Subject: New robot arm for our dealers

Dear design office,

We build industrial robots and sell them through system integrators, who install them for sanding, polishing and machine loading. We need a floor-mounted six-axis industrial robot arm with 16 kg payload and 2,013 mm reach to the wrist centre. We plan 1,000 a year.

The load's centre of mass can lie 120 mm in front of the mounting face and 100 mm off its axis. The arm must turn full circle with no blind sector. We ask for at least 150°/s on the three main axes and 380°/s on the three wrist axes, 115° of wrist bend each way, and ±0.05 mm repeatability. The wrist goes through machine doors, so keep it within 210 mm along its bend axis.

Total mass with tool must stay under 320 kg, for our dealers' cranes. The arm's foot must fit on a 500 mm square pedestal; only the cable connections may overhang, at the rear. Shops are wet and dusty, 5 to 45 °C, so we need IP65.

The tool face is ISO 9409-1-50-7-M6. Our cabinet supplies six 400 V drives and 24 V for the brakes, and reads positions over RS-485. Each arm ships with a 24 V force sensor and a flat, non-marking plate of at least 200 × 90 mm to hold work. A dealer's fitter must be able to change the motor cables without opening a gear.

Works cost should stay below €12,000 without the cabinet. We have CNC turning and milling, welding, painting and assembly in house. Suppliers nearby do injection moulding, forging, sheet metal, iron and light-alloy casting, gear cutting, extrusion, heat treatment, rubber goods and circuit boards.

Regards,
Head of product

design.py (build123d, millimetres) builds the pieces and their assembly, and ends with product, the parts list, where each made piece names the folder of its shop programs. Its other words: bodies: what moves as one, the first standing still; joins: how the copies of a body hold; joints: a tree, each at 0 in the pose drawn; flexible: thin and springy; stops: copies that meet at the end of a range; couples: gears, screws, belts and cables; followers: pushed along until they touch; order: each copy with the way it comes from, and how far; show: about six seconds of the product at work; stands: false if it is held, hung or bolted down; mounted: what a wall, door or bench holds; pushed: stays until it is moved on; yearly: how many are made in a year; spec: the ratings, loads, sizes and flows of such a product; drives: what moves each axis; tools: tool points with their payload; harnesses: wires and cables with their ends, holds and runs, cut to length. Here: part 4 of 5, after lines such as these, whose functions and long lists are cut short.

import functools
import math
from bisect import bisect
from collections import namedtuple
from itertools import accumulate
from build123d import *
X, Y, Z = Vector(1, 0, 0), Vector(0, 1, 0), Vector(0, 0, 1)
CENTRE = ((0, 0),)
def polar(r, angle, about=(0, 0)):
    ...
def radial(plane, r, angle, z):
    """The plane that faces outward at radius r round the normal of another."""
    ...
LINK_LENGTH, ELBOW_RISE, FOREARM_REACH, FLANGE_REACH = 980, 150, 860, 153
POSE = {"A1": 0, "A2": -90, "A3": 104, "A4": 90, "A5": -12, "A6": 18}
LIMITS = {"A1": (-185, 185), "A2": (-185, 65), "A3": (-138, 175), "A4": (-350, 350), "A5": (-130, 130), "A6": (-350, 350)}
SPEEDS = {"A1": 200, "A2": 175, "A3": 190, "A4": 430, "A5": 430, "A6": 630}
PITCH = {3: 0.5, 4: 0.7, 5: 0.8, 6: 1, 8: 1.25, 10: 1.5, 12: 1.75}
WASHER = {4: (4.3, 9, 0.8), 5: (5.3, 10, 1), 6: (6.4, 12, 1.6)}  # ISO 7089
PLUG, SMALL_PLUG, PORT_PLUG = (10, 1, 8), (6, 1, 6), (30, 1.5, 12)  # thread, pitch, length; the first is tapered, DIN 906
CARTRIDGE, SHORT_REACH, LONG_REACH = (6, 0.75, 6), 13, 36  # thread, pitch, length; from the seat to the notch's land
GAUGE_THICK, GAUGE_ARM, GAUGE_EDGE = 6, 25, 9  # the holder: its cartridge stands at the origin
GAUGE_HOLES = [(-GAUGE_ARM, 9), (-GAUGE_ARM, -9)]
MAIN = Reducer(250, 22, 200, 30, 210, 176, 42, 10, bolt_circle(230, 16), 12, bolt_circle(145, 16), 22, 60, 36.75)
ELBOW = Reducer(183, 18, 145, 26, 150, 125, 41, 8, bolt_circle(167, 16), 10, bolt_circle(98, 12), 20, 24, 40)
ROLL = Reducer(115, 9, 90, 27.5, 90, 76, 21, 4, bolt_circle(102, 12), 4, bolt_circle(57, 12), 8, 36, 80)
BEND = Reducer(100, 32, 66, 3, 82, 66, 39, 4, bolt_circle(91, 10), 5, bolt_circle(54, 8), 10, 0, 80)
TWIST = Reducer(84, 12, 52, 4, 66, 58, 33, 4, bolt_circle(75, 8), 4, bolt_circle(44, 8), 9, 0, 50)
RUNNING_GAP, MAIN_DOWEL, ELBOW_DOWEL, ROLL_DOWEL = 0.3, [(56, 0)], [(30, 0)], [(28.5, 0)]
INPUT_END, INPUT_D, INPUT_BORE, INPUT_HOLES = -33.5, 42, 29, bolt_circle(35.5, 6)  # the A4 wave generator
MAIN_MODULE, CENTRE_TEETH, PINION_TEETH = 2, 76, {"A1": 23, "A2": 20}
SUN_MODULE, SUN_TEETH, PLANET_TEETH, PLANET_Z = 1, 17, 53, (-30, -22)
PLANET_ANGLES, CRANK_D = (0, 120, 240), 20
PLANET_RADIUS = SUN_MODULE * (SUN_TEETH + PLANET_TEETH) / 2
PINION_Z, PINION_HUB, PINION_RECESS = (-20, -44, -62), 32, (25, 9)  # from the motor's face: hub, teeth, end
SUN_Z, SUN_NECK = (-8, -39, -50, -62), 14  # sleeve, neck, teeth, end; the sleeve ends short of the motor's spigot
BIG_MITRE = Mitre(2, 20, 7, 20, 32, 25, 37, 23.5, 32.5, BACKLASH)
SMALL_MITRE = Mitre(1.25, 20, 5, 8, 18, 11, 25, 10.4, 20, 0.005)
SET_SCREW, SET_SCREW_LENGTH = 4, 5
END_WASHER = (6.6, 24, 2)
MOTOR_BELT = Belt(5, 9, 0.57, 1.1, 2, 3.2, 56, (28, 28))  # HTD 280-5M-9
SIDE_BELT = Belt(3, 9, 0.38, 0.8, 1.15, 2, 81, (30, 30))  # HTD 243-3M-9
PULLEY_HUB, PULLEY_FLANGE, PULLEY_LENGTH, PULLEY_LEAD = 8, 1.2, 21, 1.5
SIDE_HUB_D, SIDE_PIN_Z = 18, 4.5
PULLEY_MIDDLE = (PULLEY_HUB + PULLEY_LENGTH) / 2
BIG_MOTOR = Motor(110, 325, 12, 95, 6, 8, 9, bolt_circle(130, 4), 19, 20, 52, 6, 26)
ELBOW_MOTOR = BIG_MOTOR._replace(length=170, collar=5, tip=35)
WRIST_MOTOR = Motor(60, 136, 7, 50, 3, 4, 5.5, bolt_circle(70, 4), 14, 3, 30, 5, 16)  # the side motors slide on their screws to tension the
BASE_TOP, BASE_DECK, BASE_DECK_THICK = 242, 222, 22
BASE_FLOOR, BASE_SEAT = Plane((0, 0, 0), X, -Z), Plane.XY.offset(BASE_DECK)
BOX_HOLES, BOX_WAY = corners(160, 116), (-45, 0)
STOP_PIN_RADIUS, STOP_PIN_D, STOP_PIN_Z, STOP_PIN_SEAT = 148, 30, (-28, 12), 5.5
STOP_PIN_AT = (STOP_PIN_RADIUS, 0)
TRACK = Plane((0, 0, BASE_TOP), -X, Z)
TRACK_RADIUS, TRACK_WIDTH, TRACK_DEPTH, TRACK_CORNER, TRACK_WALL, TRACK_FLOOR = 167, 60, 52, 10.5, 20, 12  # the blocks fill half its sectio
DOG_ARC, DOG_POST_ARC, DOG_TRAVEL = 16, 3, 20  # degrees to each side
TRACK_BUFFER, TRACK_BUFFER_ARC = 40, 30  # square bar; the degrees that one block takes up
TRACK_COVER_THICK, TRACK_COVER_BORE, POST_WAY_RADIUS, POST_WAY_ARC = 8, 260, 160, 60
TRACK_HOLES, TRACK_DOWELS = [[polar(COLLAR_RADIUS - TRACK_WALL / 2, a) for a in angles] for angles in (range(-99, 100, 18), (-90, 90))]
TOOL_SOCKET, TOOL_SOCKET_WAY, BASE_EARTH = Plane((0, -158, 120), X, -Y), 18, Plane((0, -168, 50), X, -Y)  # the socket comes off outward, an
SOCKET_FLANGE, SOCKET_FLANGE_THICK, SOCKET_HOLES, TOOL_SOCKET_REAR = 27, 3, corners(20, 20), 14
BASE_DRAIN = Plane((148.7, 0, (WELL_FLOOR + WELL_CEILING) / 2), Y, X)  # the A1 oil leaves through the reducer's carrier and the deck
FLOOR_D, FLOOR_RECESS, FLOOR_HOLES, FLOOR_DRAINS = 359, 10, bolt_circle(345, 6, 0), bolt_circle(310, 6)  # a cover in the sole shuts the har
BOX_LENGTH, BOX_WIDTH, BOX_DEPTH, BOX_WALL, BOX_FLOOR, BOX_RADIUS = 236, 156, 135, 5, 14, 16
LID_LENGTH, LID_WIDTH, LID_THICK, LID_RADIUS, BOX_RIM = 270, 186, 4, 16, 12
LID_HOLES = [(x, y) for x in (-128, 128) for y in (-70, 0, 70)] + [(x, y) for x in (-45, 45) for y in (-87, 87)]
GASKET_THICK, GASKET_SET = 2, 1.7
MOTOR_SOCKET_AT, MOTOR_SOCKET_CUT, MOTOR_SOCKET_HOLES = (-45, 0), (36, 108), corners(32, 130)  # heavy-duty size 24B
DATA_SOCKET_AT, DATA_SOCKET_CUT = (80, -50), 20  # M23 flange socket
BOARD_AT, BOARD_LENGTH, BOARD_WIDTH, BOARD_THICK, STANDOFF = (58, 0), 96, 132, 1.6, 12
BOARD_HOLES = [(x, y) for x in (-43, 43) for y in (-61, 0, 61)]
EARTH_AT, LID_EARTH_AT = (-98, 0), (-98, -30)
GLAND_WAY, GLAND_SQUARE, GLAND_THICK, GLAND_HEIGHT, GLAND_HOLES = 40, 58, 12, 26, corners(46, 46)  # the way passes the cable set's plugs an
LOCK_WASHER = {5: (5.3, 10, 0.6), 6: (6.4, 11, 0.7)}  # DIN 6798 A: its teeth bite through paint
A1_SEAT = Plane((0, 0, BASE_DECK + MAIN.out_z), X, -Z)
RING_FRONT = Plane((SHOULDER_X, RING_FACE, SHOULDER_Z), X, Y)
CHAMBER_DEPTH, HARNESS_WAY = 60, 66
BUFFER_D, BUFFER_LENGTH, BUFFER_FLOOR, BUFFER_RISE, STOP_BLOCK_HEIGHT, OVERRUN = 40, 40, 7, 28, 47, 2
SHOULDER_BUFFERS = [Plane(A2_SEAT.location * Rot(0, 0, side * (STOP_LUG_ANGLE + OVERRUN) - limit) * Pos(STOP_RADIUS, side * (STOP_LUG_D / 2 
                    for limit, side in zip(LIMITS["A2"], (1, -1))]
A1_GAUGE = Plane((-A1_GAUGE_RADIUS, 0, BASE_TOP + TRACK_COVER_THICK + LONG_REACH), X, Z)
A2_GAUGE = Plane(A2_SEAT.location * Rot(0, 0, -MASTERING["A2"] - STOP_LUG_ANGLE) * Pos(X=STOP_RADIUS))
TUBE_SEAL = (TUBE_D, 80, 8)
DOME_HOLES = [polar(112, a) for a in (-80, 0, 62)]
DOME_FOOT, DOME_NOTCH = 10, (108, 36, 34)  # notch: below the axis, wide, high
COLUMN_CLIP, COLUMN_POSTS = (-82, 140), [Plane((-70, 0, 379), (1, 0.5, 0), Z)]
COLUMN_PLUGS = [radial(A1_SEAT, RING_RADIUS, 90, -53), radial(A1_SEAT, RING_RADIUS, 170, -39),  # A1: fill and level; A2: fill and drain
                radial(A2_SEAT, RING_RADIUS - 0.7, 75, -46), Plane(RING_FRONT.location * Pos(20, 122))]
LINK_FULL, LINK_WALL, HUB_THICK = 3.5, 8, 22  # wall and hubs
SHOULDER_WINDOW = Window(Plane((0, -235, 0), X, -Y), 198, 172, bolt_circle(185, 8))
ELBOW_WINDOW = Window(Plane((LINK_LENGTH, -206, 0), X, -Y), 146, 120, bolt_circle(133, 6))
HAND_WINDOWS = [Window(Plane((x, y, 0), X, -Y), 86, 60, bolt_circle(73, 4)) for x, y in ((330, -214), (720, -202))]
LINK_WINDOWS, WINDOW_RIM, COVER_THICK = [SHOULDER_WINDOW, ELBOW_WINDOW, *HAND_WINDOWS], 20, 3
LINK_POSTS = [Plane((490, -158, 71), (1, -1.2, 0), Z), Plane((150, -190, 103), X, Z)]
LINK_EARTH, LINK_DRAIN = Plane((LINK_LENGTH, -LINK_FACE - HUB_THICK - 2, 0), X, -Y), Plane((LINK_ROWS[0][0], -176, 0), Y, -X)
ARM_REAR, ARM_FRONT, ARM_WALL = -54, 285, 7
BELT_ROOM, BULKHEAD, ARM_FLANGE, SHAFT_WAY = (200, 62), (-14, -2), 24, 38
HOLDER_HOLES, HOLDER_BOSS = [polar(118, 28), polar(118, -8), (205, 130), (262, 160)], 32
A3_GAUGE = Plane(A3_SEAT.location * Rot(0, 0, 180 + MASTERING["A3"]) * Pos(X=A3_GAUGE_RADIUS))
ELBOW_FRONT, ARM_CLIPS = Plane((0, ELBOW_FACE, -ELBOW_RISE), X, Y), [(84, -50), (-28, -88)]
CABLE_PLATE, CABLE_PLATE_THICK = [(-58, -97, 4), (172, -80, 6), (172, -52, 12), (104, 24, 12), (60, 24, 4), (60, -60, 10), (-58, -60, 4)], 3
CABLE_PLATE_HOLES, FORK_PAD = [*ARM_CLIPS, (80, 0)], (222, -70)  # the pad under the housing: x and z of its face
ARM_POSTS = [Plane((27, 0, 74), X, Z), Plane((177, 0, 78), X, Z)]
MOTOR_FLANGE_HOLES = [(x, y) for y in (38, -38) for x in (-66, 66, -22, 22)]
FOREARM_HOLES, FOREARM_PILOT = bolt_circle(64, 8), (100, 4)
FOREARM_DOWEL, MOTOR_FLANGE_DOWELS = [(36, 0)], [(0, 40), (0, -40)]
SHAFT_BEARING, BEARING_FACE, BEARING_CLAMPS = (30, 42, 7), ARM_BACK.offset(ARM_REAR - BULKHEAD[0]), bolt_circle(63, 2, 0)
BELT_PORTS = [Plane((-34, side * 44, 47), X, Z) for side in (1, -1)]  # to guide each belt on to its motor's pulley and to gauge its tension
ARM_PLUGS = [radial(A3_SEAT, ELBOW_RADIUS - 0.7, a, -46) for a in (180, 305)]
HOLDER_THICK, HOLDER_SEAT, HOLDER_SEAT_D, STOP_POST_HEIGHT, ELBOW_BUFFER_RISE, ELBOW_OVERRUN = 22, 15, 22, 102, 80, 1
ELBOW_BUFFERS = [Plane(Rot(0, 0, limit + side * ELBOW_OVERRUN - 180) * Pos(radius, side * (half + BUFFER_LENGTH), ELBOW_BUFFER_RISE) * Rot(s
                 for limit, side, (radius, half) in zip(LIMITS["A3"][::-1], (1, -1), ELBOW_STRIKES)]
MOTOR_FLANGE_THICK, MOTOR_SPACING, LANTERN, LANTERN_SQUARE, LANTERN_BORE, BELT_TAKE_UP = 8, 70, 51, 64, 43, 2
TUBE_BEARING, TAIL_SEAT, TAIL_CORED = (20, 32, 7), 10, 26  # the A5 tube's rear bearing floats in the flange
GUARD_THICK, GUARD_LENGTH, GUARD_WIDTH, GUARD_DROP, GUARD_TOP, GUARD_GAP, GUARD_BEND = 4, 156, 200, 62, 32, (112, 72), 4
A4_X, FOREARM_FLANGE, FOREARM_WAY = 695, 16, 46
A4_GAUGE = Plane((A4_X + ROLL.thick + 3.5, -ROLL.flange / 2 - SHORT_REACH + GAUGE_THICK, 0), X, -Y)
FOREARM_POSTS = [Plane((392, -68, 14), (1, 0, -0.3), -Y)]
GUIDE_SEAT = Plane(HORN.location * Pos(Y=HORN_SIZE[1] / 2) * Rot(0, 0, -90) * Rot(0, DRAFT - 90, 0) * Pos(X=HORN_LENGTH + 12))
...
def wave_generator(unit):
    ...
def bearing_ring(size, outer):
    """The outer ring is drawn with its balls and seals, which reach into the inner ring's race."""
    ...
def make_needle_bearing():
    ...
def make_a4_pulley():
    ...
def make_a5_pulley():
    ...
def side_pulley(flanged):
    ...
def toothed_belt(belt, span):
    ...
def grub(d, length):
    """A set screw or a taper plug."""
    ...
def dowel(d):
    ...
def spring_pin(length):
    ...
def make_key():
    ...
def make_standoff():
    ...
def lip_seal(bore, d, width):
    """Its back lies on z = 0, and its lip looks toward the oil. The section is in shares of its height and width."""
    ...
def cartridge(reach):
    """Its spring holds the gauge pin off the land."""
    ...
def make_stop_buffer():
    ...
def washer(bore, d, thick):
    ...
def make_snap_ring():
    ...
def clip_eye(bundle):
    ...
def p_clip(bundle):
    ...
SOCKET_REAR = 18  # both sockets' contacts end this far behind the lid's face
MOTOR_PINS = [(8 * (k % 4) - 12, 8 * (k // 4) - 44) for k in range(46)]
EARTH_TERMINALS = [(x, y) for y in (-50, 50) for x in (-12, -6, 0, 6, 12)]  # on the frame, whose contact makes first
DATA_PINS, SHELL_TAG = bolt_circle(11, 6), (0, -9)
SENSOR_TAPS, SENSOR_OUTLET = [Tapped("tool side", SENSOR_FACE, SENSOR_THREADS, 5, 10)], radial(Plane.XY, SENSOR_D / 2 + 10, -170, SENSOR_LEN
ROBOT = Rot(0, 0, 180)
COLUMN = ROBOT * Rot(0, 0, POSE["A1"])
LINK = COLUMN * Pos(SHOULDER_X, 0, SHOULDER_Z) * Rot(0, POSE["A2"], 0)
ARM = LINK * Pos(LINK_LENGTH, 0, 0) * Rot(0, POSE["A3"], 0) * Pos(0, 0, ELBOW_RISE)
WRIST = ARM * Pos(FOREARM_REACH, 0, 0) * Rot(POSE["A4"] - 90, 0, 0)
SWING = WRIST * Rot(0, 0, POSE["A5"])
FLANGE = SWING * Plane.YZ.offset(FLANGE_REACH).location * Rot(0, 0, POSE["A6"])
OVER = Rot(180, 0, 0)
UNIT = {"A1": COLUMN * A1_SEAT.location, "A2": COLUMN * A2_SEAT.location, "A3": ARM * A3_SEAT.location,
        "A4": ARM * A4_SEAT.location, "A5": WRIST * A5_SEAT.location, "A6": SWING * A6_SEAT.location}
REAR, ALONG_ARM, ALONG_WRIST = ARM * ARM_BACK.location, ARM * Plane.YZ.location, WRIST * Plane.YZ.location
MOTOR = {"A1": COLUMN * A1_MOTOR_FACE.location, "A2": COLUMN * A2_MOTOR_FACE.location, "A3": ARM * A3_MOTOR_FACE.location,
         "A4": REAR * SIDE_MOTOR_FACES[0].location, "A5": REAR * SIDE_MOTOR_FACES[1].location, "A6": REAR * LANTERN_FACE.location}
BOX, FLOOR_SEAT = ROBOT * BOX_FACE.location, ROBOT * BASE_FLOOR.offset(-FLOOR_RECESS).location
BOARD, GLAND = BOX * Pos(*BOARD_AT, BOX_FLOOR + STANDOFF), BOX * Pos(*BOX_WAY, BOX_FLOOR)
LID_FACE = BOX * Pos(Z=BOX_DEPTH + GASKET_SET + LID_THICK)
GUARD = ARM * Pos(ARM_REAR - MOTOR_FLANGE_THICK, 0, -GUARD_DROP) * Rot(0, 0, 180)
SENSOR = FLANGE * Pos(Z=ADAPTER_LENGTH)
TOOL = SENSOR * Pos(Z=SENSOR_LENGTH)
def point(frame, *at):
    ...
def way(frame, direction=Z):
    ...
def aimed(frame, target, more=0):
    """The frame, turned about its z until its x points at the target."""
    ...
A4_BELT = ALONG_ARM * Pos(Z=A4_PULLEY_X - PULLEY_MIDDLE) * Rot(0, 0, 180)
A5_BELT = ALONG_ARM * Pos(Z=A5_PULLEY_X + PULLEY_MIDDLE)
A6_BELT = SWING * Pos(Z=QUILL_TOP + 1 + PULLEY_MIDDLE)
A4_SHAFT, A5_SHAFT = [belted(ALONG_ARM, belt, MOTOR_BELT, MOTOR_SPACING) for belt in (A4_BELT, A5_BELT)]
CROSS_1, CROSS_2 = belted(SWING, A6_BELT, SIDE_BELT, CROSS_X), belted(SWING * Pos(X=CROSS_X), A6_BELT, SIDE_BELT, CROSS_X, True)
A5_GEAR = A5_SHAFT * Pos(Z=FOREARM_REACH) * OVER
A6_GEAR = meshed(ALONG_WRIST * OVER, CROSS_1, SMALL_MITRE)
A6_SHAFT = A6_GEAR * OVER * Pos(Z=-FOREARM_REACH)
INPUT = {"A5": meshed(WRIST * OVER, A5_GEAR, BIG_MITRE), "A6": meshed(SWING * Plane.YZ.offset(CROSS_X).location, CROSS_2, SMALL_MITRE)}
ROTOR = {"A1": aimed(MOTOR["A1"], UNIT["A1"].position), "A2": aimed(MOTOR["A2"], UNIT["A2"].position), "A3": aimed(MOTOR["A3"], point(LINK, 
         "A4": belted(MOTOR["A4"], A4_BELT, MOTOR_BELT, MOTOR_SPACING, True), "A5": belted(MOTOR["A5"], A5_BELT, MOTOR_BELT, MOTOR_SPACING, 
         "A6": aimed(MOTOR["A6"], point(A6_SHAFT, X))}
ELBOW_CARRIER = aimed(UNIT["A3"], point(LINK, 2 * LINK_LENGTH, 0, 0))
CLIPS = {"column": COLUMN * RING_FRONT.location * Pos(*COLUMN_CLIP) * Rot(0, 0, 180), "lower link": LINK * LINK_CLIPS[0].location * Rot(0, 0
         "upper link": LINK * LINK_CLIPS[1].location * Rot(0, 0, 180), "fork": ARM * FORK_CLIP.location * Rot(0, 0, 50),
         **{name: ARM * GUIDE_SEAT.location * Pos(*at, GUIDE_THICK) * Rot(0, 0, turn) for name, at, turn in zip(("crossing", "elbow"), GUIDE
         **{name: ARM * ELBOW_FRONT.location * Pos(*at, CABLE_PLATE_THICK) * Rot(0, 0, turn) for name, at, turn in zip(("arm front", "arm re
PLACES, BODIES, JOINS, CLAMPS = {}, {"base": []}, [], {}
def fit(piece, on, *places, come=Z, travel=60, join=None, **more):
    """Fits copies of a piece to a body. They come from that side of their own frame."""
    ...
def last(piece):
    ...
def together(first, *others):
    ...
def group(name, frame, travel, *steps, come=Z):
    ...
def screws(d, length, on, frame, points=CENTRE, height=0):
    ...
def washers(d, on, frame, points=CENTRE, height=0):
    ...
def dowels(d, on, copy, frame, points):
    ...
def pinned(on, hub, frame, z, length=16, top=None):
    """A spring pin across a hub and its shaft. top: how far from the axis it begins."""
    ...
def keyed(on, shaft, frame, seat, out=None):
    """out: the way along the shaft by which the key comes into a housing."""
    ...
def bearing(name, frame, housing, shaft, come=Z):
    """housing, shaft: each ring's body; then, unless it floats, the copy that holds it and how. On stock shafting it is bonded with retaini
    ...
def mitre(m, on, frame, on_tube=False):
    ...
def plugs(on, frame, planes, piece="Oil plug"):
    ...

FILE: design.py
def gauge(piece, on, frame, from_below=True):
    """A gauge holder with its cartridge."""
    return [*group(f"gauge {len(PLACES.get('Gauge holder', [])) + 1}", frame, 40,
                   fit("Gauge holder", on, frame), fit(piece, on, frame * (OVER if from_below else Pos(Z=GAUGE_THICK)), travel=LONG_REACH + 2)),
            screws(4, 14, on, frame, GAUGE_HOLES, GAUGE_THICK)]


def track_buffers(row):
    angle = DOG_ARC + DOG_TRAVEL + (row + 0.5) * TRACK_BUFFER_ARC
    return fit("Track buffer", "base", *[ROBOT * TRACK.location * Rot(0, 0, side * angle - 90) * Pos(0, BUFFER_CHORD[0], TRACK_BUFFER / 2 - TRACK_DEPTH) for side in (-1, 1)], join=("Base-1", "glue"))


def stop_buffers(piece, on, frame, seats):
    return [step for seat in seats for step in (fit(piece, on, frame * seat.location, travel=20), screws(8, 25, on, frame * seat.location, height=BUFFER_FLOOR))]


def rod_steady(x, piece):
    frame = A5_SHAFT * Pos(Z=x)
    return group(f"steady at {x}", frame, FOREARM_REACH - x, fit("Rod steady", "A5 shaft", frame, join=("A5 shaft-1", "glue")),
                 fit(piece, "A5 shaft", frame * Pos(Z=STEADY_FLOOR), join=(last("Rod steady"), "press")))


def main_reducer(axis, output, output_frame):
    frame = UNIT[axis]
    return [fit("Lip seal", "column", frame * Pos(Z=-CHAMBER_DEPTH - TUBE_SEAL[2]), travel=80, join=("Column-1", "press")),
            *group(f"{axis} reducer", frame, 90,
                   together(fit("Main reducer case", "column", frame), fit("Main reducer output", output, output_frame),
                            fit("Centre gear", f"{axis} centre gear", aimed(frame, MOTOR[axis].position, 180 / CENTRE_TEETH))),
                   fit("Main reducer O-ring", "column", frame * Pos(Z=-8), come=-Z),
                   fit("Cable tube", output, frame, travel=120, join=(last("Main reducer output"), "glue")),  # retaining compound, which also seals the oil in
                   fit("Cable liner", output, frame, come=-Z, travel=120, join=(last("Cable tube"), "press"))),
            dowels(8, output, last("Main reducer output"), output_frame * Pos(Z=MAIN.out_z), MAIN_DOWEL), screws(10, 40, "column", frame, MAIN.holes, MAIN.thick)]


def motor(axis, name, m, on, *pinion_steps):
    holes = on, MOTOR[axis] * Pos(Z=m.flange), m.holes
    return [*group(f"{axis} motor", MOTOR[axis], 75, together(fit(f"{name} case", on, MOTOR[axis]), fit(f"{name} rotor", f"{axis} rotor", ROTOR[axis])), *pinion_steps),
            *([washers(m.screw, *holes), screws(m.screw, 14, *holes, WASHER[m.screw][2])] if m is WRIST_MOTOR else [screws(m.screw, 25, *holes)])]


def motor_seal(axis, on):
    return fit("Motor O-ring", on, MOTOR[axis] * Pos(Z=-3.2), come=-Z)


def main_motor(axis):
    rotor, washer = f"{axis} rotor", ROTOR[axis] * Pos(Z=PINION_Z[2] + PINION_RECESS[1]) * OVER
    return motor(axis, "Main motor", BIG_MOTOR, "column", motor_seal(axis, "column"), fit(f"{axis} pinion", rotor, ROTOR[axis], come=-Z),
                 fit("End washer", rotor, washer), screws(6, 20, rotor, washer, height=END_WASHER[2]))


def belt_motor(axis, belt, hub_inward):
    middle = ROTOR[axis] * Pos(Z=Plane(ROTOR[axis]).to_local_coords(belt.position).Z)
    pulley = (middle * OVER if hub_inward else middle) * Pos(Z=-PULLEY_MIDDLE)
    over_key = pulley * radial(Plane.XY, key_top(WRIST_MOTOR) + SET_SCREW_LENGTH, 0, PULLEY_HUB / 2).location
    return motor(axis, "Wrist motor", WRIST_MOTOR, "arm", fit("Motor pulley", f"{axis} rotor", pulley, come=Z if hub_inward else -Z), fit("Set screw", f"{axis} rotor", over_key, travel=7))


def wrist_reducer(axis, unit, on, output, output_frame, length):
    gear, apex = WAVE_INPUTS[unit]
    return [*group(f"{axis} reducer", UNIT[axis], 40,
                   together(fit(f"{axis} reducer case", on, UNIT[axis]), fit(f"{axis} reducer output", output, output_frame), fit(f"{axis} wave generator", f"{axis} input", INPUT[axis] * Pos(Z=-apex))),
                   *mitre(gear, f"{axis} input", INPUT[axis])),
            screws(unit.screw, length, on, UNIT[axis], unit.holes, unit.thick)]


def cross_shaft(carrier, on, frame, face_z, shaft, turned_frame, length, *more):
    seats = (on, f"{carrier}-1", "press"), (shaft, f"Cross shaft-{shaft[-1]}", "glue")
    return [fit("Mesh shim", on, frame * Pos(Z=face_z)),
            *group(shaft, frame, 60, fit(carrier, on, frame), *more, fit("Cross shaft seal", on, frame * Pos(Z=CROSS_SEAL_Z) * OVER, join=(f"{carrier}-1", "press")),
                   bearing("Cross bearing", frame * Pos(Z=SMALL_MITRE.back), *seats, -Z), bearing("Cross bearing", frame * Pos(Z=QUILL_TOP - CROSS_BEARING[2]), *seats),
                   fit("Cross shaft", shaft, turned_frame, travel=80), *mitre(SMALL_MITRE, shaft, turned_frame)),
            screws(4, length, on, frame, QUILL_HOLES, QUILL_TOP), fit("Shim ring", shaft, frame * Pos(Z=QUILL_TOP))]


def cross_pulley(piece, shaft, frame):
    return fit(piece, shaft, frame * Pos(Z=QUILL_TOP + 1)), pinned(shaft, piece, frame, QUILL_TOP + 1 + SIDE_PIN_Z)


def clip(piece, on, name, length=10):
    """A clip is opened, laid round the harness and screwed shut."""
    steps = fit(piece, on, CLIPS[name], travel=20), screws(6, length, on, CLIPS[name], height=CLIP_TAB)
    CLAMPS[name] = {"by": last(piece), "at": point(CLIPS[name], *clip_eye(BUNDLES[piece])), "along": way(CLIPS[name], X), "after": steps[1]["put"][0]}
    return steps


def earth_screw(on, frame):
    return fit("Lock washer", on, frame, travel=140), screws(5, 8, on, frame, height=LOCK_WASHER[5][2])


def bonding_screws(length, frame, points=CENTRE):
    return fit("Lock washer M6", "base", *[frame * Pos(*p) for p in points], travel=140), screws(6, length, "base", frame, points, LOCK_WASHER[6][2])


def link_cover(piece, w, turns=(0,)):
    return *[fit(piece, "link", LINK * w.plane.location * Rot(0, 0, a)) for a in turns], screws(5, 10, "link", LINK * w.plane.location, w.holes, COVER_THICK)


CHEEK, PAD_SEATS = SWING * CHEEK_OUTSIDE.location, TOOL * Pos(Z=CARRIER[2] + PAD[2] - PAD_SINK)
HOOD, TENSIONER = SWING * BELT_FACE.offset(BELT_GASKET_SET).location, SWING * BELT_FACE.location * Pos(SLIDE_X, SLIDE_Y) * Rot(0, 0, 90)
IDLER_SEAT = TENSIONER * Pos(IDLER_Y, 0, SLIDE_HEIGHT + WASHER[5][2])
ARM_STEPS = [
    fit("Arm housing", "arm", ARM), *plugs("arm", ARM, ARM_PLUGS),
    fit("Cable plate", "arm", ARM * ELBOW_FRONT.location), screws(6, 16, "arm", ARM * ELBOW_FRONT.location, CABLE_PLATE_HOLES[-1:], CABLE_PLATE_THICK),

    bearing("Shaft bearing", ALONG_ARM * Pos(Z=BULKHEAD[0]), ("arm", "Arm housing-1", "press"), ("A4 shaft", "A4 shaft-1", "press"), -Z),
    fit("End washer", "arm", *[ARM * BEARING_FACE.location * Pos(*p) for p in BEARING_CLAMPS]), screws(6, 16, "arm", ARM * BEARING_FACE.location, BEARING_CLAMPS, END_WASHER[2]),
    dowels(6, "arm", "Arm housing-1", ALONG_ARM * Pos(Z=ARM_FRONT - FOREARM_PILOT[1]), FOREARM_DOWEL),
    fit("Forearm", "arm", ARM, come=X), *plugs("arm", ARM, [FOREARM_PLUG]),
    screws(8, 40, "arm", ALONG_ARM, FOREARM_HOLES, ARM_FRONT + FOREARM_FLANGE),
    *group("A4 shaft", A4_SHAFT, 760, fit("A4 shaft", "A4 shaft", A4_SHAFT), bearing("Nested bearing", ALONG_ARM * Pos(Z=NESTED_BEARING_X), ("A4 shaft", "A4 shaft-1", "press"), ("A5 shaft",))),
    *group("A4 reducer", UNIT["A4"], 120,
           together(fit("A4 reducer case", "arm", UNIT["A4"]), fit("A4 reducer output", "wrist", ALONG_WRIST * Pos(Z=A4_X - FOREARM_REACH)), fit("A4 wave generator", "A4 shaft", A4_SHAFT * Pos(Z=A4_X))),
           fit("Drive flange", "A4 shaft", A4_SHAFT, come=-Z), screws(3, 10, "A4 shaft", A4_SHAFT * Pos(Z=DRIVE_FACE - DRIVE_FLANGE_THICK) * OVER, INPUT_HOLES),
           *[keyed("A4 shaft", "Drive flange-1", A4_SHAFT, seat) for seat in DRIVE_KEYS]),
    screws(4, 16, "arm", UNIT["A4"], ROLL.holes, ROLL.thick), dowels(5, "wrist", "A4 reducer output-1", ALONG_WRIST * Pos(Z=HUB_X), ROLL_DOWEL),
    fit("Wrist hub", "wrist", ALONG_WRIST), screws(4, 20, "wrist", ALONG_WRIST, ROLL.out_holes, HUB_FACE + 3),
    fit("Hub seal", "wrist", ALONG_WRIST * Pos(Z=HUB_SEAL_X), join=("Wrist hub-1", "press")),
    *group("inner shafts", ALONG_ARM, 920, fit("A5 shaft", "A5 shaft", A5_SHAFT),
           *[step for x in STEADY_X for step in rod_steady(x, "Needle bearing")], *rod_steady(ROD_SEAL_X, "Rod seal"),
           fit("Snap ring", "A5 shaft", A5_SHAFT * Pos(Z=SNAP_RING_X[0]), travel=35, join=("A5 shaft-1", "snap")),
           bearing("Tube bearing", ALONG_ARM * Pos(Z=TUBE_BEARING_X), ("wrist", "Wrist hub-1", "press"), ("A5 shaft", "A5 shaft-1", "glue")),
           fit("Spacer ring", "A5 shaft", ALONG_WRIST * Pos(Z=NUT_SEAT), travel=25), fit("Bearing nut", "wrist", ALONG_WRIST, travel=35), *mitre(BIG_MITRE, "A5 shaft", A5_GEAR, True),
           *group("A6 shaft", ALONG_ARM, 930, fit("A6 shaft", "A6 rotor", A6_SHAFT),
                  bearing("Small bearing", ALONG_ARM * Pos(Z=A5_TUBE_X[1] - SMALL_BEARING[2]), ("A5 shaft", "A5 shaft-1", "press"), ("A6 rotor", "A6 shaft-1", "glue")),
                  *mitre(SMALL_MITRE, "A6 rotor", A6_GEAR))),
    # the wrist
    dowels(5, "wrist", "Wrist hub-1", ALONG_WRIST * Pos(Z=HUB_FACE), WRIST_DOWEL),
    fit("Wrist body", "wrist", WRIST, come=X, travel=140), *plugs("wrist", WRIST, WRIST_PLUGS),
    washers(5, "wrist", ALONG_WRIST, WRIST_HOLES, HUB_FACE + WRIST_FLANGE), {**screws(5, 20, "wrist", ALONG_WRIST, WRIST_HOLES, HUB_FACE + WRIST_FLANGE + WASHER[5][2]), "travel": 200},
    *gauge("Reference cartridge", "arm", ARM * A4_GAUGE.location, False),
    *[fit("Wrist buffer", "wrist", WRIST * plane.location, travel=20, join=("Wrist body-1", "glue")) for plane in NECK_BUFFERS],
    *wrist_reducer("A5", BEND, "wrist", "swing", SWING * A5_SEAT.location, 40),
    fit("Swing housing", "swing", SWING, come=X, travel=120), fit("Cheek bush", "swing", CHEEK),
    fit("Fork seal", "swing", SWING * Pos(Z=FORK_SEAL_Z) * OVER, come=-Z, join=("Swing housing-1", "press")),
    *cross_shaft("Trunnion", "wrist", WRIST, HEAD_TOP, "cross shaft 1", CROSS_1, 30, bearing("Swing bearing", SWING * Pos(Z=SWING_BEARING_Z), ("swing",), ("wrist", "Trunnion-1", "press"), -Z)),
    screws(5, 20, "swing", CHEEK, BEND.out_holes, -CHEEK_RECESS), fit("Cheek cap", "swing", CHEEK), screws(5, 25, "swing", CHEEK, height=-CAP_SINK),
    *plugs("swing", SWING, SWING_PLUGS, "Small plug"), fit("Long cartridge", "swing", SWING * A5_GAUGE.location),
    *cross_shaft("Quill", "swing", SWING * Pos(X=CROSS_X), BELT_ARM_Z[1], "cross shaft 2", CROSS_2, 10),
    *wrist_reducer("A6", TWIST, "swing", "flange", FLANGE * Pos(Z=-FLANGE_THICK - TWIST.out_z), 20),
    # the belt is looped over the flanged pulley and the bare second shaft; the plain pulley then slides into the loop
    *cross_pulley("Side pulley", "cross shaft 1", CROSS_1), fit("Side belt", "swing", A6_BELT, in_place="wound"), *cross_pulley("Plain pulley", "cross shaft 2", CROSS_2),
    fit("Idler slide", "swing", TENSIONER), screws(5, 20, "swing", TENSIONER, height=SLIDE_HEIGHT), washers(5, "swing", IDLER_SEAT, height=-WASHER[5][2]),
    together(fit("Idler outer ring", "idler", IDLER_SEAT), fit("Idler inner ring", "swing", IDLER_SEAT)), screws(5, 20, "swing", IDLER_SEAT, height=IDLER[2]),
    fit("Belt gasket", "swing", HOOD * Pos(Z=-(BELT_GASKET_SET + BELT_GASKET_THICK) / 2)),
    fit("Belt cover", "swing", HOOD), screws(4, 30, "swing", HOOD, BELT_COVER_HOLES, BELT_COVER_HEIGHT - BELT_COVER_SINK),
    fit("Tool flange", "flange", FLANGE), screws(4, 12, "flange", FLANGE, TWIST.out_holes, -FLANGE_SINK),
    # behind the elbow: each belt is looped over its shaft's pulley, and held open through its port while the motor's plain pulley slides in
    keyed("A4 shaft", "A4 shaft-1", A4_SHAFT, A4_KEY, way(REAR)), fit("A4 pulley", "A4 shaft", A4_SHAFT * Pos(Z=A4_PULLEY_X) * OVER, join=("A4 shaft-1", "glue")),
    fit("Motor belt", "arm", A4_BELT, in_place="wound"),
    fit("Snap ring", "A5 shaft", A5_SHAFT * Pos(Z=SNAP_RING_X[1]), come=-Z, join=("A5 shaft-1", "snap")),
    keyed("A5 shaft", "A5 shaft-1", A5_SHAFT, A5_KEY, way(REAR)), fit("A5 pulley", "A5 shaft", A5_SHAFT * Pos(Z=A5_PULLEY_X), come=-Z, join=("A5 shaft-1", "glue")),
    fit("Motor belt", "arm", A5_BELT, in_place="wound"), bearing("Tube bearing", ALONG_ARM * Pos(Z=A5_TUBE_X[0]), ("arm",), ("A5 shaft", "A5 shaft-1", "glue"), -Z),
    fit("Coupling", "A6 rotor", A6_SHAFT * Pos(Z=COUPLING_X) * OVER), pinned("A6 rotor", "Coupling", A6_SHAFT, COUPLING_X - COUPLING_PIN_Z),
    dowels(5, "arm", "Arm housing-1", REAR, MOTOR_FLANGE_DOWELS), fit("Motor flange", "arm", REAR), screws(5, 20, "arm", REAR, MOTOR_FLANGE_HOLES[2:], MOTOR_FLANGE_THICK),
    fit("Motor guard", "arm", GUARD, come=X),
    screws(5, 20, "arm", REAR, MOTOR_FLANGE_HOLES[:2], MOTOR_FLANGE_THICK + GUARD_THICK),
    *motor("A6", "Wrist motor", WRIST_MOTOR, "arm"), *belt_motor("A4", A4_BELT, True), *belt_motor("A5", A5_BELT, False), *plugs("arm", ARM, BELT_PORTS, "Port plug"),
    # the elbow
    *group("A3 reducer", UNIT["A3"], 50,
           together(fit("Elbow reducer case", "arm", UNIT["A3"]), fit("Elbow reducer output", "link", ELBOW_CARRIER),
                    *[fit("Crank gear", f"crank {k + 1}", ELBOW_CARRIER * Pos(*polar(PLANET_RADIUS, a)) * Rot(0, 0, a + 180 + (a * SUN_TEETH + 180) / PLANET_TEETH)) for k, a in enumerate(PLANET_ANGLES)]),
           fit("Elbow reducer O-ring", "arm", UNIT["A3"] * Pos(Z=-8), come=-Z)),
    dowels(8, "link", "Elbow reducer output-1", ELBOW_CARRIER * Pos(Z=ELBOW.out_z), ELBOW_DOWEL), screws(8, 35, "arm", UNIT["A3"], ELBOW.holes, ELBOW.thick),
    *motor("A3", "Elbow motor", ELBOW_MOTOR, "arm", motor_seal("A3", "arm"), fit("A3 pinion", "A3 rotor", ROTOR["A3"], come=-Z), screws(6, 40, "A3 rotor", ROTOR["A3"] * Pos(Z=SUN_Z[3]) * OVER)),
    fit("Stop bracket", "arm", UNIT["A3"]), screws(12, 40, "arm", UNIT["A3"], HOLDER_HOLES, HOLDER_SEAT), *stop_buffers("Elbow buffer", "arm", UNIT["A3"], ELBOW_BUFFERS),
    *gauge("Long cartridge", "arm", ARM * A3_GAUGE.location),
    fit("Harness guide", "arm", ARM * GUIDE_SEAT.location), screws(6, 20, "arm", ARM * GUIDE_SEAT.location, GUIDE_HOLES, GUIDE_THICK),
]
ORDER = [
    fit("Base", "base", ROBOT), *plugs("base", ROBOT, [BASE_DRAIN]),
    track_buffers(0), track_buffers(1), fit("Stop dog", "dog", ROBOT * TRACK.offset(-TRACK_DEPTH).location),
    dowels(6, "base", "Base-1", ROBOT * TRACK.location, TRACK_DOWELS), fit("Track cover", "base", ROBOT * TRACK.location), screws(8, 25, "base", ROBOT * TRACK.location, TRACK_HOLES, TRACK_COVER_THICK),
    *group("column", COLUMN, 60, fit("Column", "column", COLUMN),
           *main_reducer("A1", "base", ROBOT * A1_SEAT.location), *main_reducer("A2", "link", aimed(UNIT["A2"], point(LINK, LINK_LENGTH, 0, 0))),
           fit("Stop pin", "column", UNIT["A1"] * Pos(*STOP_PIN_AT)), screws(6, 45, "column", UNIT["A1"], [STOP_PIN_AT], STOP_PIN_SEAT),
           *stop_buffers("Shoulder buffer", "column", COLUMN, SHOULDER_BUFFERS),
           *plugs("column", COLUMN, COLUMN_PLUGS), *gauge("Reference cartridge", "column", COLUMN * A2_GAUGE.location)),
    fit("Long cartridge", "column", COLUMN * A1_GAUGE.location, travel=LONG_REACH + 2),
    screws(12, 40, "base", ROBOT * BASE_SEAT.location * OVER, MAIN.out_holes, BASE_DECK_THICK),  # from below, with the base on an assembly stand
    *main_motor("A1"), *main_motor("A2"),
    fit("Link arm", "link", LINK, come=-Y), screws(12, 40, "link", UNIT["A2"], MAIN.out_holes, MAIN.out_z + HUB_THICK),
    *group("arm", ARM, 120, *ARM_STEPS, come=Y),
    screws(10, 40, "link", ELBOW_CARRIER, ELBOW.out_holes, ELBOW.out_z + HUB_THICK), *earth_screw("link", LINK * LINK_EARTH.location),
    # the connector box
    fit("Connector box", "base", BOX),
    *bonding_screws(25, BOX * Pos(Z=BOX_FLOOR), BOX_HOLES), *bonding_screws(10, ROBOT * BASE_EARTH.location),
    *earth_screw("base", BOX * Pos(*EARTH_AT, BOX_FLOOR)),
    fit("Standoff", "base", *[BOARD * Pos(x, y, -STANDOFF) for x, y in BOARD_HOLES], travel=140),
    fit("Resolver board", "base", BOARD, travel=140), screws(3, 6, "base", BOARD, BOARD_HOLES, BOARD_THICK),
    # the cable set comes finished and tested. It is fed from the column down through A1 and up through A2; then the gland and the clips are closed round it
    fit("Lower gland", "base", GLAND, travel=140), screws(4, 20, "base", GLAND, GLAND_HOLES, GLAND_THICK), *clip("Lower clip", "column", "column"),
    *clip("Upper clip", "link", "lower link"), *clip("Upper clip", "link", "upper link"), *clip("Upper clip", "arm", "elbow"), *clip("Upper clip", "arm", "crossing"),
    *clip("Upper clip", "arm", "fork"), *clip("Arm clip", "arm", "arm front", 16), *clip("Arm clip", "arm", "arm rear", 16),
    # the tool's cable is laid, its plug drawn out through the base's wall and mated
    fit("Strain relief", "arm", GUARD * Pos(*GUARD_EYE), come=-Z, travel=15),
    fit("Tool socket", "base", ROBOT * TOOL_SOCKET.location, travel=20), screws(3, 10, "base", ROBOT * TOOL_SOCKET.location, SOCKET_HOLES, SOCKET_FLANGE_THICK),
    # the covers
    fit("Lid gasket", "base", BOX * Pos(Z=BOX_DEPTH + (GASKET_SET - GASKET_THICK) / 2)),
    *group("lid", BOX, 45, fit("Box lid", "base", LID_FACE * Pos(Z=-LID_THICK)), *earth_screw("base", LID_FACE * Pos(*LID_EARTH_AT, -LID_THICK) * OVER),
           fit("Motor socket", "base", LID_FACE * Pos(*MOTOR_SOCKET_AT)), screws(4, 10, "base", LID_FACE * Pos(*MOTOR_SOCKET_AT), MOTOR_SOCKET_HOLES, 5),
           fit("Data socket", "base", LID_FACE * Pos(*DATA_SOCKET_AT)), screws(3, 8, "base", LID_FACE * Pos(*DATA_SOCKET_AT), SOCKET_HOLES, SOCKET_FLANGE_THICK)),
    screws(5, 16, "base", LID_FACE, LID_HOLES),
    fit("Floor cover", "base", FLOOR_SEAT, travel=20), screws(6, 10, "base", FLOOR_SEAT, FLOOR_HOLES, COVER_THICK),
    fit("Shoulder cover", "column", COLUMN * RING_FRONT.location), screws(5, 20, "column", COLUMN * RING_FRONT.location, DOME_HOLES, DOME_FOOT),
    *link_cover("Hub cover", SHOULDER_WINDOW), *link_cover("Elbow cover", ELBOW_WINDOW, (0, 180)), *link_cover("Hand cover", HAND_WINDOWS[0]), *link_cover("Hand cover", HAND_WINDOWS[1]),
    fit("Grommet", "link", LINK * ELBOW_WINDOW.plane.location),
    # the tool
    dowels(6, "flange", "Tool flange-1", FLANGE, FLANGE_HOLES[:1]), fit("Tool adapter", "flange", FLANGE), screws(6, 30, "flange", FLANGE, FLANGE_HOLES[1::2], ADAPTER_LENGTH - 8),
    fit("Force sensor", "flange", SENSOR), screws(5, 30, "flange", SENSOR, SENSOR_HOLES, SENSOR_LENGTH - 10),
    fit("Tool carrier", "flange", TOOL), screws(5, 20, "flange", TOOL, SENSOR_THREADS, CARRIER[2] - 8),
    fit("Tool pad", "flange", TOOL * Pos(Z=CARRIER[2])), washers(6, "flange", PAD_SEATS, PAD_HOLES), screws(6, 20, "flange", PAD_SEATS, PAD_HOLES, WASHER[6][2]),
]


# 3 x 400 V from each axis's drive, 9 A (A1, A2), 4.5 A (A3), 1.8 A (A4 to A6): motor socket - fine-stranded single cores - the motor's power plug
# 24 V, 0.8 A from each brake's output: motor socket - two more cores - the same plug
# earth: the motor socket's frame - each motor, the box, its lid and the link arm
# 24 V, 0.3 A and RS-485: data socket - J7 of the resolver board, which makes 12 V, 5 V and 3.3 V
# each resolver and winding sensor: four twisted pairs, each in its own screen - J1 to J6 of the resolver board, which leads the screens to the box
# 24 V, 0.1 A and data of the force sensor: tool socket - the thin cable outside the arm - a plug pair on the forearm - the sensor's lead

DATA_NETS = ["+24V", "GND", "DATA_A", "DATA_B"]
CORE_COLOURS = ["white", "brown", "green", "yellow", "grey", "pink", "blue", "red"]  # DIN 47100: each two in turn are a twisted pair
Feed = namedtuple("Feed", "case motor plugs mm2 amps")
FEEDS = {"A1": Feed("Main motor case-1", BIG_MOTOR, ("M23 6", "M23 12"), 1.5, 9), "A2": Feed("Main motor case-2", BIG_MOTOR, ("M23 6", "M23 12"), 1.5, 9),
         "A3": Feed("Elbow motor case-1", ELBOW_MOTOR, ("M23 6", "M23 12"), 0.75, 4.5),
         **{axis: Feed(f"Wrist motor case-{copy}", WRIST_MOTOR, ("M12 power 6", "M12 12"), 0.5, 1.8) for axis, copy in (("A4", 2), ("A5", 3), ("A6", 1))}}
POWER_CORES = {"U": "black", "V": "brown", "W": "grey", "BRAKE": "red", "BRAKE_0V": "blue"}
BRAKE_MM2, BRAKE_AMPS = 0.5, 0.8
POWER_PINS = {"M23 6": ["U", "V", "PE", "BRAKE", "BRAKE_0V", "W"], "M12 power 6": ["U", "V", "W", "BRAKE", "BRAKE_0V", "PE"]}  # PE is each insert's leading contact
PAIR_PINS = [(1, 7, 5), (2, 8, 6), (3, 9, 11), (4, 10, 12)]  # signal, its return and their screen, at both ends


def resolver_pairs(axis):
    """Excitation, sine, cosine and winding sensor, each as net, pin and colour of its two cores and its screen."""
    nets = [("EXC", "EXC_N"), (f"{axis}_SIN", f"{axis}_SIN_N"), (f"{axis}_COS", f"{axis}_COS_N"), (f"{axis}_TEMP", "GND")]
    return [list(zip((*pair, "SCREEN"), pins, (*CORE_COLOURS[2 * k:2 * k + 2], "screen"))) for k, (pair, pins) in enumerate(zip(nets, PAIR_PINS))]


def motor_wires(k, axis):
    feed = FEEDS[axis]
    pin = {net: f"{axis} power.{n}" for n, net in enumerate(POWER_PINS[feed.plugs[0]], 1)}
    return [*[[f"{axis}_{net}", f"motors.{len(POWER_CORES) * k + n}", pin[net], f"{BRAKE_MM2 if 'BRAKE' in net else feed.mm2} mm2 {colour} flex 600 V", BRAKE_AMPS if "BRAKE" in net else feed.amps]
              for n, (net, colour) in enumerate(POWER_CORES.items(), 1)], ["PE", f"motors.PE{k + 1}", pin["PE"], f"{feed.mm2} mm2 green-yellow flex 600 V"]]


def data_cable(start, end, amps, prefix="", screened=False):
    """Supply and return are one twisted pair, the two data lines the other."""
    cores = [*zip([prefix + net for net in DATA_NETS], CORE_COLOURS), *[("SCREEN", "screen")] * screened]
    return {"kind": "2x2x0.14 screened cable" if screened else "2x2x0.14 robot cable", "d": TOOL_CABLE_D + 0.4 * screened, "from": start, "to": end,
            "cores": [[net, str(pin), str(pin), colour, amps] for pin, (net, colour) in enumerate(cores, 1)]}


def earth_ring(copy, out):
    washer = PLACES["Lock washer"][copy - 1]
    return {"on": f"Lock washer-{copy}", "by": "ring M5", "at": point(washer, 0, 0, LOCK_WASHER[5][2]), "out": out, "row": way(washer)}


def led(frame, *points):
    return [point(frame, *p) for p in points]


def tied(copy, frame, top):
    return {"tie": copy, "at": point(frame, top.offset(2.5).origin), "along": way(frame, top.x_dir)}


def sleeved(*via):
    return {"via": list(via), "cover": "sleeve"}


def branch(hold, axis, lengths, frame, *ways):
    """From a clamp to a motor's two plugs."""
    return [sleeved(hold, lengths[0], *led(frame, *ways[0]), f"{axis} power"), sleeved(hold, lengths[1], *led(frame, *ways[1]), f"{axis} resolver")]


SOCKET_BACKS = [LID_FACE * Pos(*at, -SOCKET_REAR) for at in (MOTOR_SOCKET_AT, DATA_SOCKET_AT)]
TOOL_PLUG = ARM * Plane((335, -62, 32), z_dir=(1, -0.1, -0.3)).location
HARNESSES = [
    {"name": "Cable set", "after": "Screw M3x6-1",
     "ends": {"motors": {"on": "Motor socket-1", "by": "ferrule", "at": SOCKET_BACKS[0].position, "out": way(BOX, -Z),  # crimp contacts that latch in the insert
                         "pins": {f"{kind}{k}": point(SOCKET_BACKS[0], *p) for kind, pins in (("", MOTOR_PINS[:30]), ("PE", EARTH_TERMINALS[:9])) for k, p in enumerate(pins, 1)}},
              "link earth": earth_ring(1, way(LINK, -X)), "earth": earth_ring(2, way(BOX, Y)), "lid earth": earth_ring(3, way(BOX, Y)),
              **{f"{axis} input": {"board": "Resolver board-1", "ref": f"J{k}", "keyed": "numbered sleeve"} for k, axis in enumerate(FEEDS, 1)},
              **{f"{axis} {use}": {"on": feed.case, "by": plug, "at": point(MOTOR[axis], *mouth), "out": way(MOTOR[axis], -Z), "keyed": "coded insert"}
                 for axis, feed in FEEDS.items() for use, plug, mouth in zip(("power", "resolver"), feed.plugs, socket_mouths(feed.motor))}},
     "holds": {"box": {"by": "Lower gland-1", "at": point(GLAND, 0, 0, GLAND_HEIGHT / 2), "along": way(BOX), "after": "Lower gland-1"}, **CLAMPS},

     "runs": [
         ["motors", 170, *led(BOX, (-95, -20, 85)), "box"], ["motors", 170, *led(BOX, (-85, 45, 60)), "earth"], ["motors", 140, *led(BOX, (-85, 35, 105)), "lid earth"],
         *[["box", length, *led(BOX, (-10, 10 * (2.5 - k), 92)), f"A{k + 1} input"] for k, length in enumerate((160, 150, 135, 135, 150, 160))],
         sleeved("box", 740, *led(ROBOT, (-150, 42, 105), (-85, 28, 55), (-20, 6, 70), (0, 0, 130), (0, 0, 350), (12, 12, 400)), "column"),
         *branch("column", "A1", (545, 465), COLUMN, [(128, 42, 378), (155, 100, 368), (125, 165, 378), (30, 185, 402), (-55, 165, 490)], [(130, 80, 385), (50, 160, 400), (-30, 160, 500)]),
         *branch("column", "A2", (355, 350), COLUMN, [(130, 42, 376), (152, 105, 372), (100, 155, 405), (58, 200, 420)], [(145, 70, 400), (90, 170, 420)]),
         sleeved("column", 740, *led(COLUMN, (140, 24, 410), (165, 42, 470), (160, 0, 520)), *led(LINK, (0, -140, 0), (60, -200, 0), (200, -165, 0)), "lower link"),
         sleeved("lower link", 400, "upper link"), ["upper link", 250, "link earth"],
         sleeved("upper link", 630, *led(LINK, (900, -160, 0), (980, -210, 0)), *led(ARM, (60, -265, -100), (180, -250, -20)), "elbow"), sleeved("elbow", 163, "crossing"),
         sleeved("crossing", 246, *led(ARM, (352, -78, -30), (305, -56, -54), (255, -52, -68)), "fork"), sleeved("fork", 145, *led(ARM, (160, 22, -80)), "arm front"), sleeved("arm front", 114, "arm rear"),
         *branch("fork", "A3", (210, 195), ARM, [(170, 20, -110), (115, 30, -155)], [(170, 20, -100), (115, 32, -128)]),
         *[run for axis, lengths in (("A4", (165, 150)), ("A5", (120, 145)), ("A6", (155, 155))) for run in branch("arm rear", axis, lengths, ARM, [], [])],
     ],
     "wires": [*[wire for k, axis in enumerate(FEEDS) for wire in motor_wires(k, axis)],
               *[["PE", f"motors.PE{k}", f"{end}.1", f"{mm2} mm2 flex green-yellow"] for k, (end, mm2) in enumerate((("earth", 2.5), ("lid earth", 2.5), ("link earth", 1.5)), len(FEEDS) + 1)]],
     "cables": [{"kind": "1x2x0.14 screened robot cable", "d": 2.9, "from": f"{axis} input", "to": f"{axis} resolver", "cores": [[net, str(pin), str(pin), colour, 0.03] for net, pin, colour in pair]}
                for axis in FEEDS for pair in resolver_pairs(axis)]},
    {"name": "Data lead", "after": "Screw M3x6-1",
     "ends": {"board": {"board": "Resolver board-1", "ref": "J7"},
              "socket": {"on": "Data socket-1", "by": "solder", "at": SOCKET_BACKS[1].position, "out": way(BOX, -Z),
                         "pins": {str(k): point(SOCKET_BACKS[1], *p) for k, p in enumerate([*DATA_PINS[:4], SHELL_TAG], 1)}}},
     "runs": [["board", 170, "socket"]],
     "cables": [data_cable("board", "socket", 0.3, screened=True)]},
    {"name": "Sensor lead", "after": "Force sensor-1",  # its loop, like the tool cable's, holds the slack for the axes' whole ranges
     "ends": {"sensor": {"on": "Force sensor-1", "by": "lead", "at": point(SENSOR, SENSOR_OUTLET.origin), "out": way(SENSOR, SENSOR_OUTLET.z_dir)},
              "plug": {"on": "Forearm-1", "by": "M8 4", "at": TOOL_PLUG.position, "out": way(TOOL_PLUG), "mates": "Tool cable.arm"}},
     "holds": {"forearm": tied("Forearm-1", ARM, FOREARM_POSTS[0])},
     "runs": [["sensor", 1130, *led(ARM, (1025, -170, -70), (970, -320, -100), (880, -400, -120), (770, -400, -120), (615, -315, -100), (505, -160, -60)), "forearm", 31, "plug"]],
     "cables": [data_cable("sensor", "plug", 0.1, "TOOL_")]},
    {"name": "Tool cable", "after": CLAMPS["arm rear"]["after"],
     "ends": {"arm": {"on": "Forearm-1", "by": "M8 4", "at": TOOL_PLUG.position, "out": way(TOOL_PLUG, -Z), "mates": "Sensor lead.plug"},
              "socket": {"on": "Tool socket-1", "by": "M12 4", "at": point(PLACES["Tool socket"][0], 0, 0, -TOOL_SOCKET_REAR), "out": way(ROBOT, Y)}},
     "holds": {"front post": tied("Arm housing-1", ARM, ARM_POSTS[1]), "rear post": tied("Arm housing-1", ARM, ARM_POSTS[0]),
               "guard": {"by": "Strain relief-1", "at": point(GUARD, *GUARD_EYE, GUARD_THICK / 2), "along": way(GUARD), "after": "Strain relief-1"},
               "waist": tied("Link arm-1", LINK, LINK_POSTS[0]), "shoulder": tied("Link arm-1", LINK, LINK_POSTS[1]), "column": tied("Column-1", COLUMN, COLUMN_POSTS[0])},
     "runs": [["arm", 150, *led(ARM, (250, -30, 66)), "front post", 152, "rear post", 280, *led(ARM, (-86, -70, 59)), "guard"],
              ["guard", 850, *led(LINK, (970, -170, 140), (790, -330, 110), (635, -320, 80)), "waist", 362, "shoulder"],
              ["shoulder", 780, *led(COLUMN, (0, -200, 500), (-110, -150, 390), (-150, -40, 365)), "column"],
              ["column", 450, *led(ROBOT, (-20, 0, 345), (-16, -10, 190), (-45, -20, 125), (-20, -60, 115)), "socket"]],
     "cables": [data_cable("arm", "socket", 0.1, "TOOL_")]},
]


# ---- The product

RED, BLACKENED = "#b5121f paint", "blackened steel"
IRON, CAST_ALUMINIUM, BAR_ALUMINIUM, SHEET_ALUMINIUM = "ductile iron", "aluminium A356", "aluminium 6061-T6", "aluminium 5052-H32"
C45, S355, GEAR_STEEL = "steel C45", "structural steel S355", "case-hardening steel 16MnCr5"
MAIN_REDUCER = "cycloidal reducer, hollow unit 250 with centre gear, 36.75 to 1, 1170 N m, 2940 peak"
ELBOW_REDUCER = "cycloidal reducer, two-stage unit 183, 40 pins, 600 N m, 1500 peak"
A4_REDUCER = "strain wave reducer, large-bore unit 115, 80 to 1, 63 N m, 137 peak"
A5_REDUCER = "strain wave reducer, flat unit 25 with input shaft, 80 to 1, 55 N m, 122 peak"
A6_REDUCER = "strain wave reducer, flat unit 20 with input shaft, 50 to 1, 25 N m, 56 peak"
MAIN_SERVO = "AC servo motor 110, 400 V 3.4 kW 9 A, 12 N m, 30 peak, 4500 rpm, with 24 V brake and resolver"
ELBOW_SERVO = "AC servo motor 110, 400 V 1.7 kW 4.5 A, 5 N m, 14 peak, 4500 rpm, with 24 V brake and resolver"
WRIST_SERVO = "AC servo motor 60, 400 V 0.6 kW 1.8 A, 1.3 N m, 3.8 peak, 6000 rpm, with 24 V brake and resolver"


def made(folder, material, finish, **more):
    return {"folder": folder, "material": material, "finish": finish, **more}


def nose_thread(male, start, end):
    return [{"male": male, "d": HUB_SNOUT, "pitch": NOSE_PITCH, "from": [0, 0, start], "to": [0, 0, end]}]


def unit(name, grams, finish="steel", material="steel", taps=(), stud=None):
    threads = [{"male": False, "d": f.d, "pitch": f.pitch or PITCH[f.d], "from": f.plane.from_local_coords((*p, 0)), "to": f.plane.from_local_coords((*p, -f.depth))} for f in taps for p in f.points]
    threads += [{"male": True, "d": stud[0], "pitch": stud[1], "from": [0, 0, 0], "to": [0, 0, -stud[2]]}] if stud else []
    return {"bought": name, "grams": grams, "finish": finish, "material": material, "threads": threads}


def rubber(name, grams):
    return unit(name, grams, "black rubber", "rubber")


def copies(shape, piece):
    return [place * shape for place in PLACES[piece]]


def hinge(name, on, moves, frame, axis=Z):
    travel = {"range": [limit - POSE[name] for limit in LIMITS[name]]} if name in LIMITS else {}
    return {"name": name, "type": "hinge", "on": on, "moves": moves, "at": frame.position, "axis": way(frame, axis), **travel}


def spinning(name, on, frame):
    return hinge(name, on, name, frame)


def couple(follows, drive, ratio, follower, driver, **more):
    return {"follows": follows, "drive": drive, **({"ratio": ratio} if ratio else {}), "between": [follower, driver], **more}


def drive(axis, servo, copy, rated, peak, coupled=None):
    return {"joint": axis, "by": [f"{servo} case-{copy}", f"{servo} rotor-{copy}"], "rated": rated, "peak": peak, "speed": SPEEDS[axis], "brake": True, **({"with": coupled} if coupled else {})}


if __name__ == "__main__":
    assembly = Compound(children=[
        *copies(make_base(), "Base"),  # Base
        *copies(make_floor_cover(), "Floor cover"),  # Floor cover
        *copies(make_stop_dog(), "Stop dog"),  # Stop dog
        *copies(make_track_buffer(), "Track buffer"),  # Track buffer
        *copies(make_track_cover(), "Track cover"),  # Track cover
        *copies(make_connector_box(), "Connector box"),  # Connector box
        *copies(make_box_lid(), "Box lid"),  # Box lid
        *copies(make_lid_gasket(), "Lid gasket"),  # Lid gasket
        *copies(make_resolver_board(), "Resolver board"),  # Resolver board
        *copies(make_column(), "Column"),  # Column
        *copies(make_stop_pin(), "Stop pin"),  # Stop pin
        *copies(make_cable_tube(), "Cable tube"),  # Cable tube
        *copies(make_cable_liner(), "Cable liner"),  # Cable liner
        *copies(make_a1_pinion(), "A1 pinion"),  # A1 pinion
        *copies(make_a2_pinion(), "A2 pinion"),  # A2 pinion
        *copies(make_shoulder_cover(), "Shoulder cover"),  # Shoulder cover
        *copies(make_link_arm(), "Link arm"),  # Link arm
        *copies(make_hub_cover(), "Hub cover"),  # Hub cover
        *copies(make_elbow_cover(), "Elbow cover"),  # Elbow cover
        *copies(make_hand_cover(), "Hand cover"),  # Hand cover
        *copies(make_arm_housing(), "Arm housing"),  # Arm housing
        *copies(make_a3_pinion(), "A3 pinion"),  # A3 pinion
        *copies(make_cable_plate(), "Cable plate"),  # Cable plate
        *copies(make_stop_bracket(), "Stop bracket"),  # Stop bracket
        *copies(make_harness_guide(), "Harness guide"),  # Harness guide
        *copies(make_gauge_holder(), "Gauge holder"),  # Gauge holder
        *copies(make_motor_flange(), "Motor flange"),  # Motor flange
        *copies(make_motor_guard(), "Motor guard"),  # Motor guard
        *copies(make_motor_pulley(), "Motor pulley"),  # Motor pulley
        *copies(make_coupling(), "Coupling"),  # Coupling
        *copies(make_forearm(), "Forearm"),  # Forearm
        *copies(make_a4_shaft(), "A4 shaft"),  # A4 shaft
        *copies(make_drive_flange(), "Drive flange"),  # Drive flange
        *copies(make_a5_shaft(), "A5 shaft"),  # A5 shaft
        *copies(make_a6_shaft(), "A6 shaft"),  # A6 shaft
        *copies(make_rod_steady(), "Rod steady"),  # Rod steady
        *copies(make_wrist_hub(), "Wrist hub"),  # Wrist hub
        *copies(make_bearing_nut(), "Bearing nut"),  # Bearing nut
        *copies(make_spacer_ring(), "Spacer ring"),  # Spacer ring
        *copies(make_wrist_body(), "Wrist body"),  # Wrist body
        *copies(make_wrist_buffer(), "Wrist buffer"),  # Wrist buffer
        *copies(make_swing_housing(), "Swing housing"),  # Swing housing
        *copies(make_trunnion(), "Trunnion"),  # Trunnion
        *copies(make_quill(), "Quill"),  # Quill
        *copies(make_cross_shaft(), "Cross shaft"),  # Cross shaft
        *copies(make_cheek_bush(), "Cheek bush"),  # Cheek bush
        *copies(make_cheek_cap(), "Cheek cap"),  # Cheek cap
        *copies(make_idler_slide(), "Idler slide"),  # Idler slide
        *copies(make_belt_gasket(), "Belt gasket"),  # Belt gasket
        *copies(make_belt_cover(), "Belt cover"),  # Belt cover
        *copies(make_tool_flange(), "Tool flange"),  # Tool flange
        *copies(make_tool_adapter(), "Tool adapter"),  # Tool adapter
        *copies(make_tool_carrier(), "Tool carrier"),  # Tool carrier
        *copies(make_tool_pad(), "Tool pad"),  # Tool pad
        *copies(make_mesh_shim(), "Mesh shim"),  # Mesh shim
        *copies(reducer_case(MAIN), "Main reducer case"),  # Main reducer case
        *copies(reducer_output(MAIN), "Main reducer output"),  # Main reducer output
        *copies(make_centre_gear(), "Centre gear"),  # Centre gear
        *copies(reducer_case(ELBOW), "Elbow reducer case"),  # Elbow reducer case
        *copies(reducer_output(ELBOW), "Elbow reducer output"),  # Elbow reducer output
        *copies(make_crank_gear(), "Crank gear"),  # Crank gear
        *copies(reducer_case(ROLL), "A4 reducer case"),  # A4 reducer case
        *copies(reducer_output(ROLL), "A4 reducer output"),  # A4 reducer output
        *copies(wave_generator(ROLL), "A4 wave generator"),  # A4 wave generator
        *copies(reducer_case(BEND), "A5 reducer case"),  # A5 reducer case
        *copies(reducer_output(BEND), "A5 reducer output"),  # A5 reducer output
        *copies(wave_generator(BEND), "A5 wave generator"),  # A5 wave generator
        *copies(reducer_case(TWIST), "A6 reducer case"),  # A6 reducer case
        *copies(reducer_output(TWIST), "A6 reducer output"),  # A6 reducer output
        *copies(wave_generator(TWIST), "A6 wave generator"),  # A6 wave generator
        *copies(motor_case(BIG_MOTOR), "Main motor case"),  # Main motor case
        *copies(motor_rotor(BIG_MOTOR), "Main motor rotor"),  # Main motor rotor
        *copies(motor_case(ELBOW_MOTOR), "Elbow motor case"),  # Elbow motor case
        *copies(motor_rotor(ELBOW_MOTOR), "Elbow motor rotor"),  # Elbow motor rotor
        *copies(motor_case(WRIST_MOTOR), "Wrist motor case"),  # Wrist motor case
        *copies(motor_rotor(WRIST_MOTOR), "Wrist motor rotor"),  # Wrist motor rotor
        *copies(mitre_gear(BIG_MITRE), "Big mitre gear"),  # Big mitre gear
        *copies(mitre_gear(SMALL_MITRE), "Small mitre gear"),  # Small mitre gear
        *copies(make_a4_pulley(), "A4 pulley"),  # A4 pulley
        *copies(make_a5_pulley(), "A5 pulley"),  # A5 pulley
        *copies(side_pulley(True), "Side pulley"),  # Side pulley
        *copies(side_pulley(False), "Plain pulley"),  # Plain pulley
        *copies(toothed_belt(MOTOR_BELT, MOTOR_SPACING), "Motor belt"),  # Motor belt
        *copies(toothed_belt(SIDE_BELT, CROSS_X), "Side belt"),  # Side belt
        *copies(bearing_ring(SHAFT_BEARING, True), "Shaft bearing outer ring"),  # Shaft bearing outer ring
        *copies(bearing_ring(SHAFT_BEARING, False), "Shaft bearing inner ring"),  # Shaft bearing inner ring
        *copies(bearing_ring(NESTED_BEARING, True), "Nested bearing outer ring"),  # Nested bearing outer ring
        *copies(bearing_ring(NESTED_BEARING, False), "Nested bearing inner ring"),  # Nested bearing inner ring
        *copies(bearing_ring(TUBE_BEARING, True), "Tube bearing outer ring"),  # Tube bearing outer ring
        *copies(bearing_ring(TUBE_BEARING, False), "Tube bearing inner ring"),  # Tube bearing inner ring
        *copies(bearing_ring(SMALL_BEARING, True), "Small bearing outer ring"),  # Small bearing outer ring
        *copies(bearing_ring(SMALL_BEARING, False), "Small bearing inner ring"),  # Small bearing inner ring
        *copies(bearing_ring(CROSS_BEARING, True), "Cross bearing outer ring"),  # Cross bearing outer ring
        *copies(bearing_ring(CROSS_BEARING, False), "Cross bearing inner ring"),  # Cross bearing inner ring
        *copies(bearing_ring(SWING_BEARING, True), "Swing bearing outer ring"),  # Swing bearing outer ring
        *copies(bearing_ring(SWING_BEARING, False), "Swing bearing inner ring"),  # Swing bearing inner ring
        *copies(make_needle_bearing(), "Needle bearing"),  # Needle bearing
        *copies(lip_seal(*TUBE_SEAL), "Lip seal"),  # Lip seal
        *copies(lip_seal(*HUB_SEAL), "Hub seal"),  # Hub seal
        *copies(lip_seal(*CROSS_SEAL), "Cross shaft seal"),  # Cross shaft seal
        *copies(lip_seal(*ROD_SEAL), "Rod seal"),  # Rod seal
        *copies(lip_seal(*FORK_SEAL), "Fork seal"),  # Fork seal
        *copies(o_ring(MAIN.pilot, 3), "Main reducer O-ring"),  # Main reducer O-ring
        *copies(o_ring(ELBOW.pilot, 3), "Elbow reducer O-ring"),  # Elbow reducer O-ring
        *copies(o_ring(BIG_MOTOR.pilot, 2), "Motor O-ring"),  # Motor O-ring
        *copies(grub(PLUG[0], PLUG[2]), "Oil plug"),  # Oil plug
        *copies(grub(SMALL_PLUG[0], SMALL_PLUG[2]), "Small plug"),  # Small plug
        *copies(grub(PORT_PLUG[0], PORT_PLUG[2]), "Port plug"),  # Port plug
        *copies(cartridge(SHORT_REACH), "Reference cartridge"),  # Reference cartridge
        *copies(cartridge(LONG_REACH), "Long cartridge"),  # Long cartridge
        *copies(make_stop_buffer(), "Shoulder buffer"),  # Shoulder buffer
        *copies(make_stop_buffer(), "Elbow buffer"),  # Elbow buffer
        *copies(washer(*END_WASHER), "End washer"),  # End washer
        *copies(washer(*LOCK_WASHER[5]), "Lock washer"),  # Lock washer
        *copies(washer(*LOCK_WASHER[6]), "Lock washer M6"),  # Lock washer M6
        *copies(washer(*WASHER[4]), "Washer M4"),  # Washer M4
        *copies(washer(*WASHER[5]), "Washer M5"),  # Washer M5
        *copies(washer(*WASHER[6]), "Washer M6"),  # Washer M6
        *copies(bearing_ring(IDLER, True), "Idler outer ring"),  # Idler outer ring
        *copies(bearing_ring(IDLER, False), "Idler inner ring"),  # Idler inner ring
        *copies(make_snap_ring(), "Snap ring"),  # Snap ring
        *copies(washer(A6_ROD + 0.1, SMALL_MITRE.step, 1), "Shim ring"),  # Shim ring
        *copies(dowel(5), "Dowel 5"),  # Dowel 5
        *copies(dowel(6), "Dowel 6"),  # Dowel 6
        *copies(dowel(8), "Dowel 8"),  # Dowel 8
        *copies(spring_pin(8), "Spring pin 8"),  # Spring pin 8
        *copies(spring_pin(16), "Spring pin 16"),  # Spring pin 16
        *copies(spring_pin(30), "Spring pin 30"),  # Spring pin 30
        *copies(make_key(), "Key"),  # Key
        *copies(grub(SET_SCREW, SET_SCREW_LENGTH), "Set screw"),  # Set screw
        *copies(make_standoff(), "Standoff"),  # Standoff
        *copies(p_clip(BUNDLES["Lower clip"]), "Lower clip"),  # Lower clip
        *copies(p_clip(BUNDLES["Upper clip"]), "Upper clip"),  # Upper clip
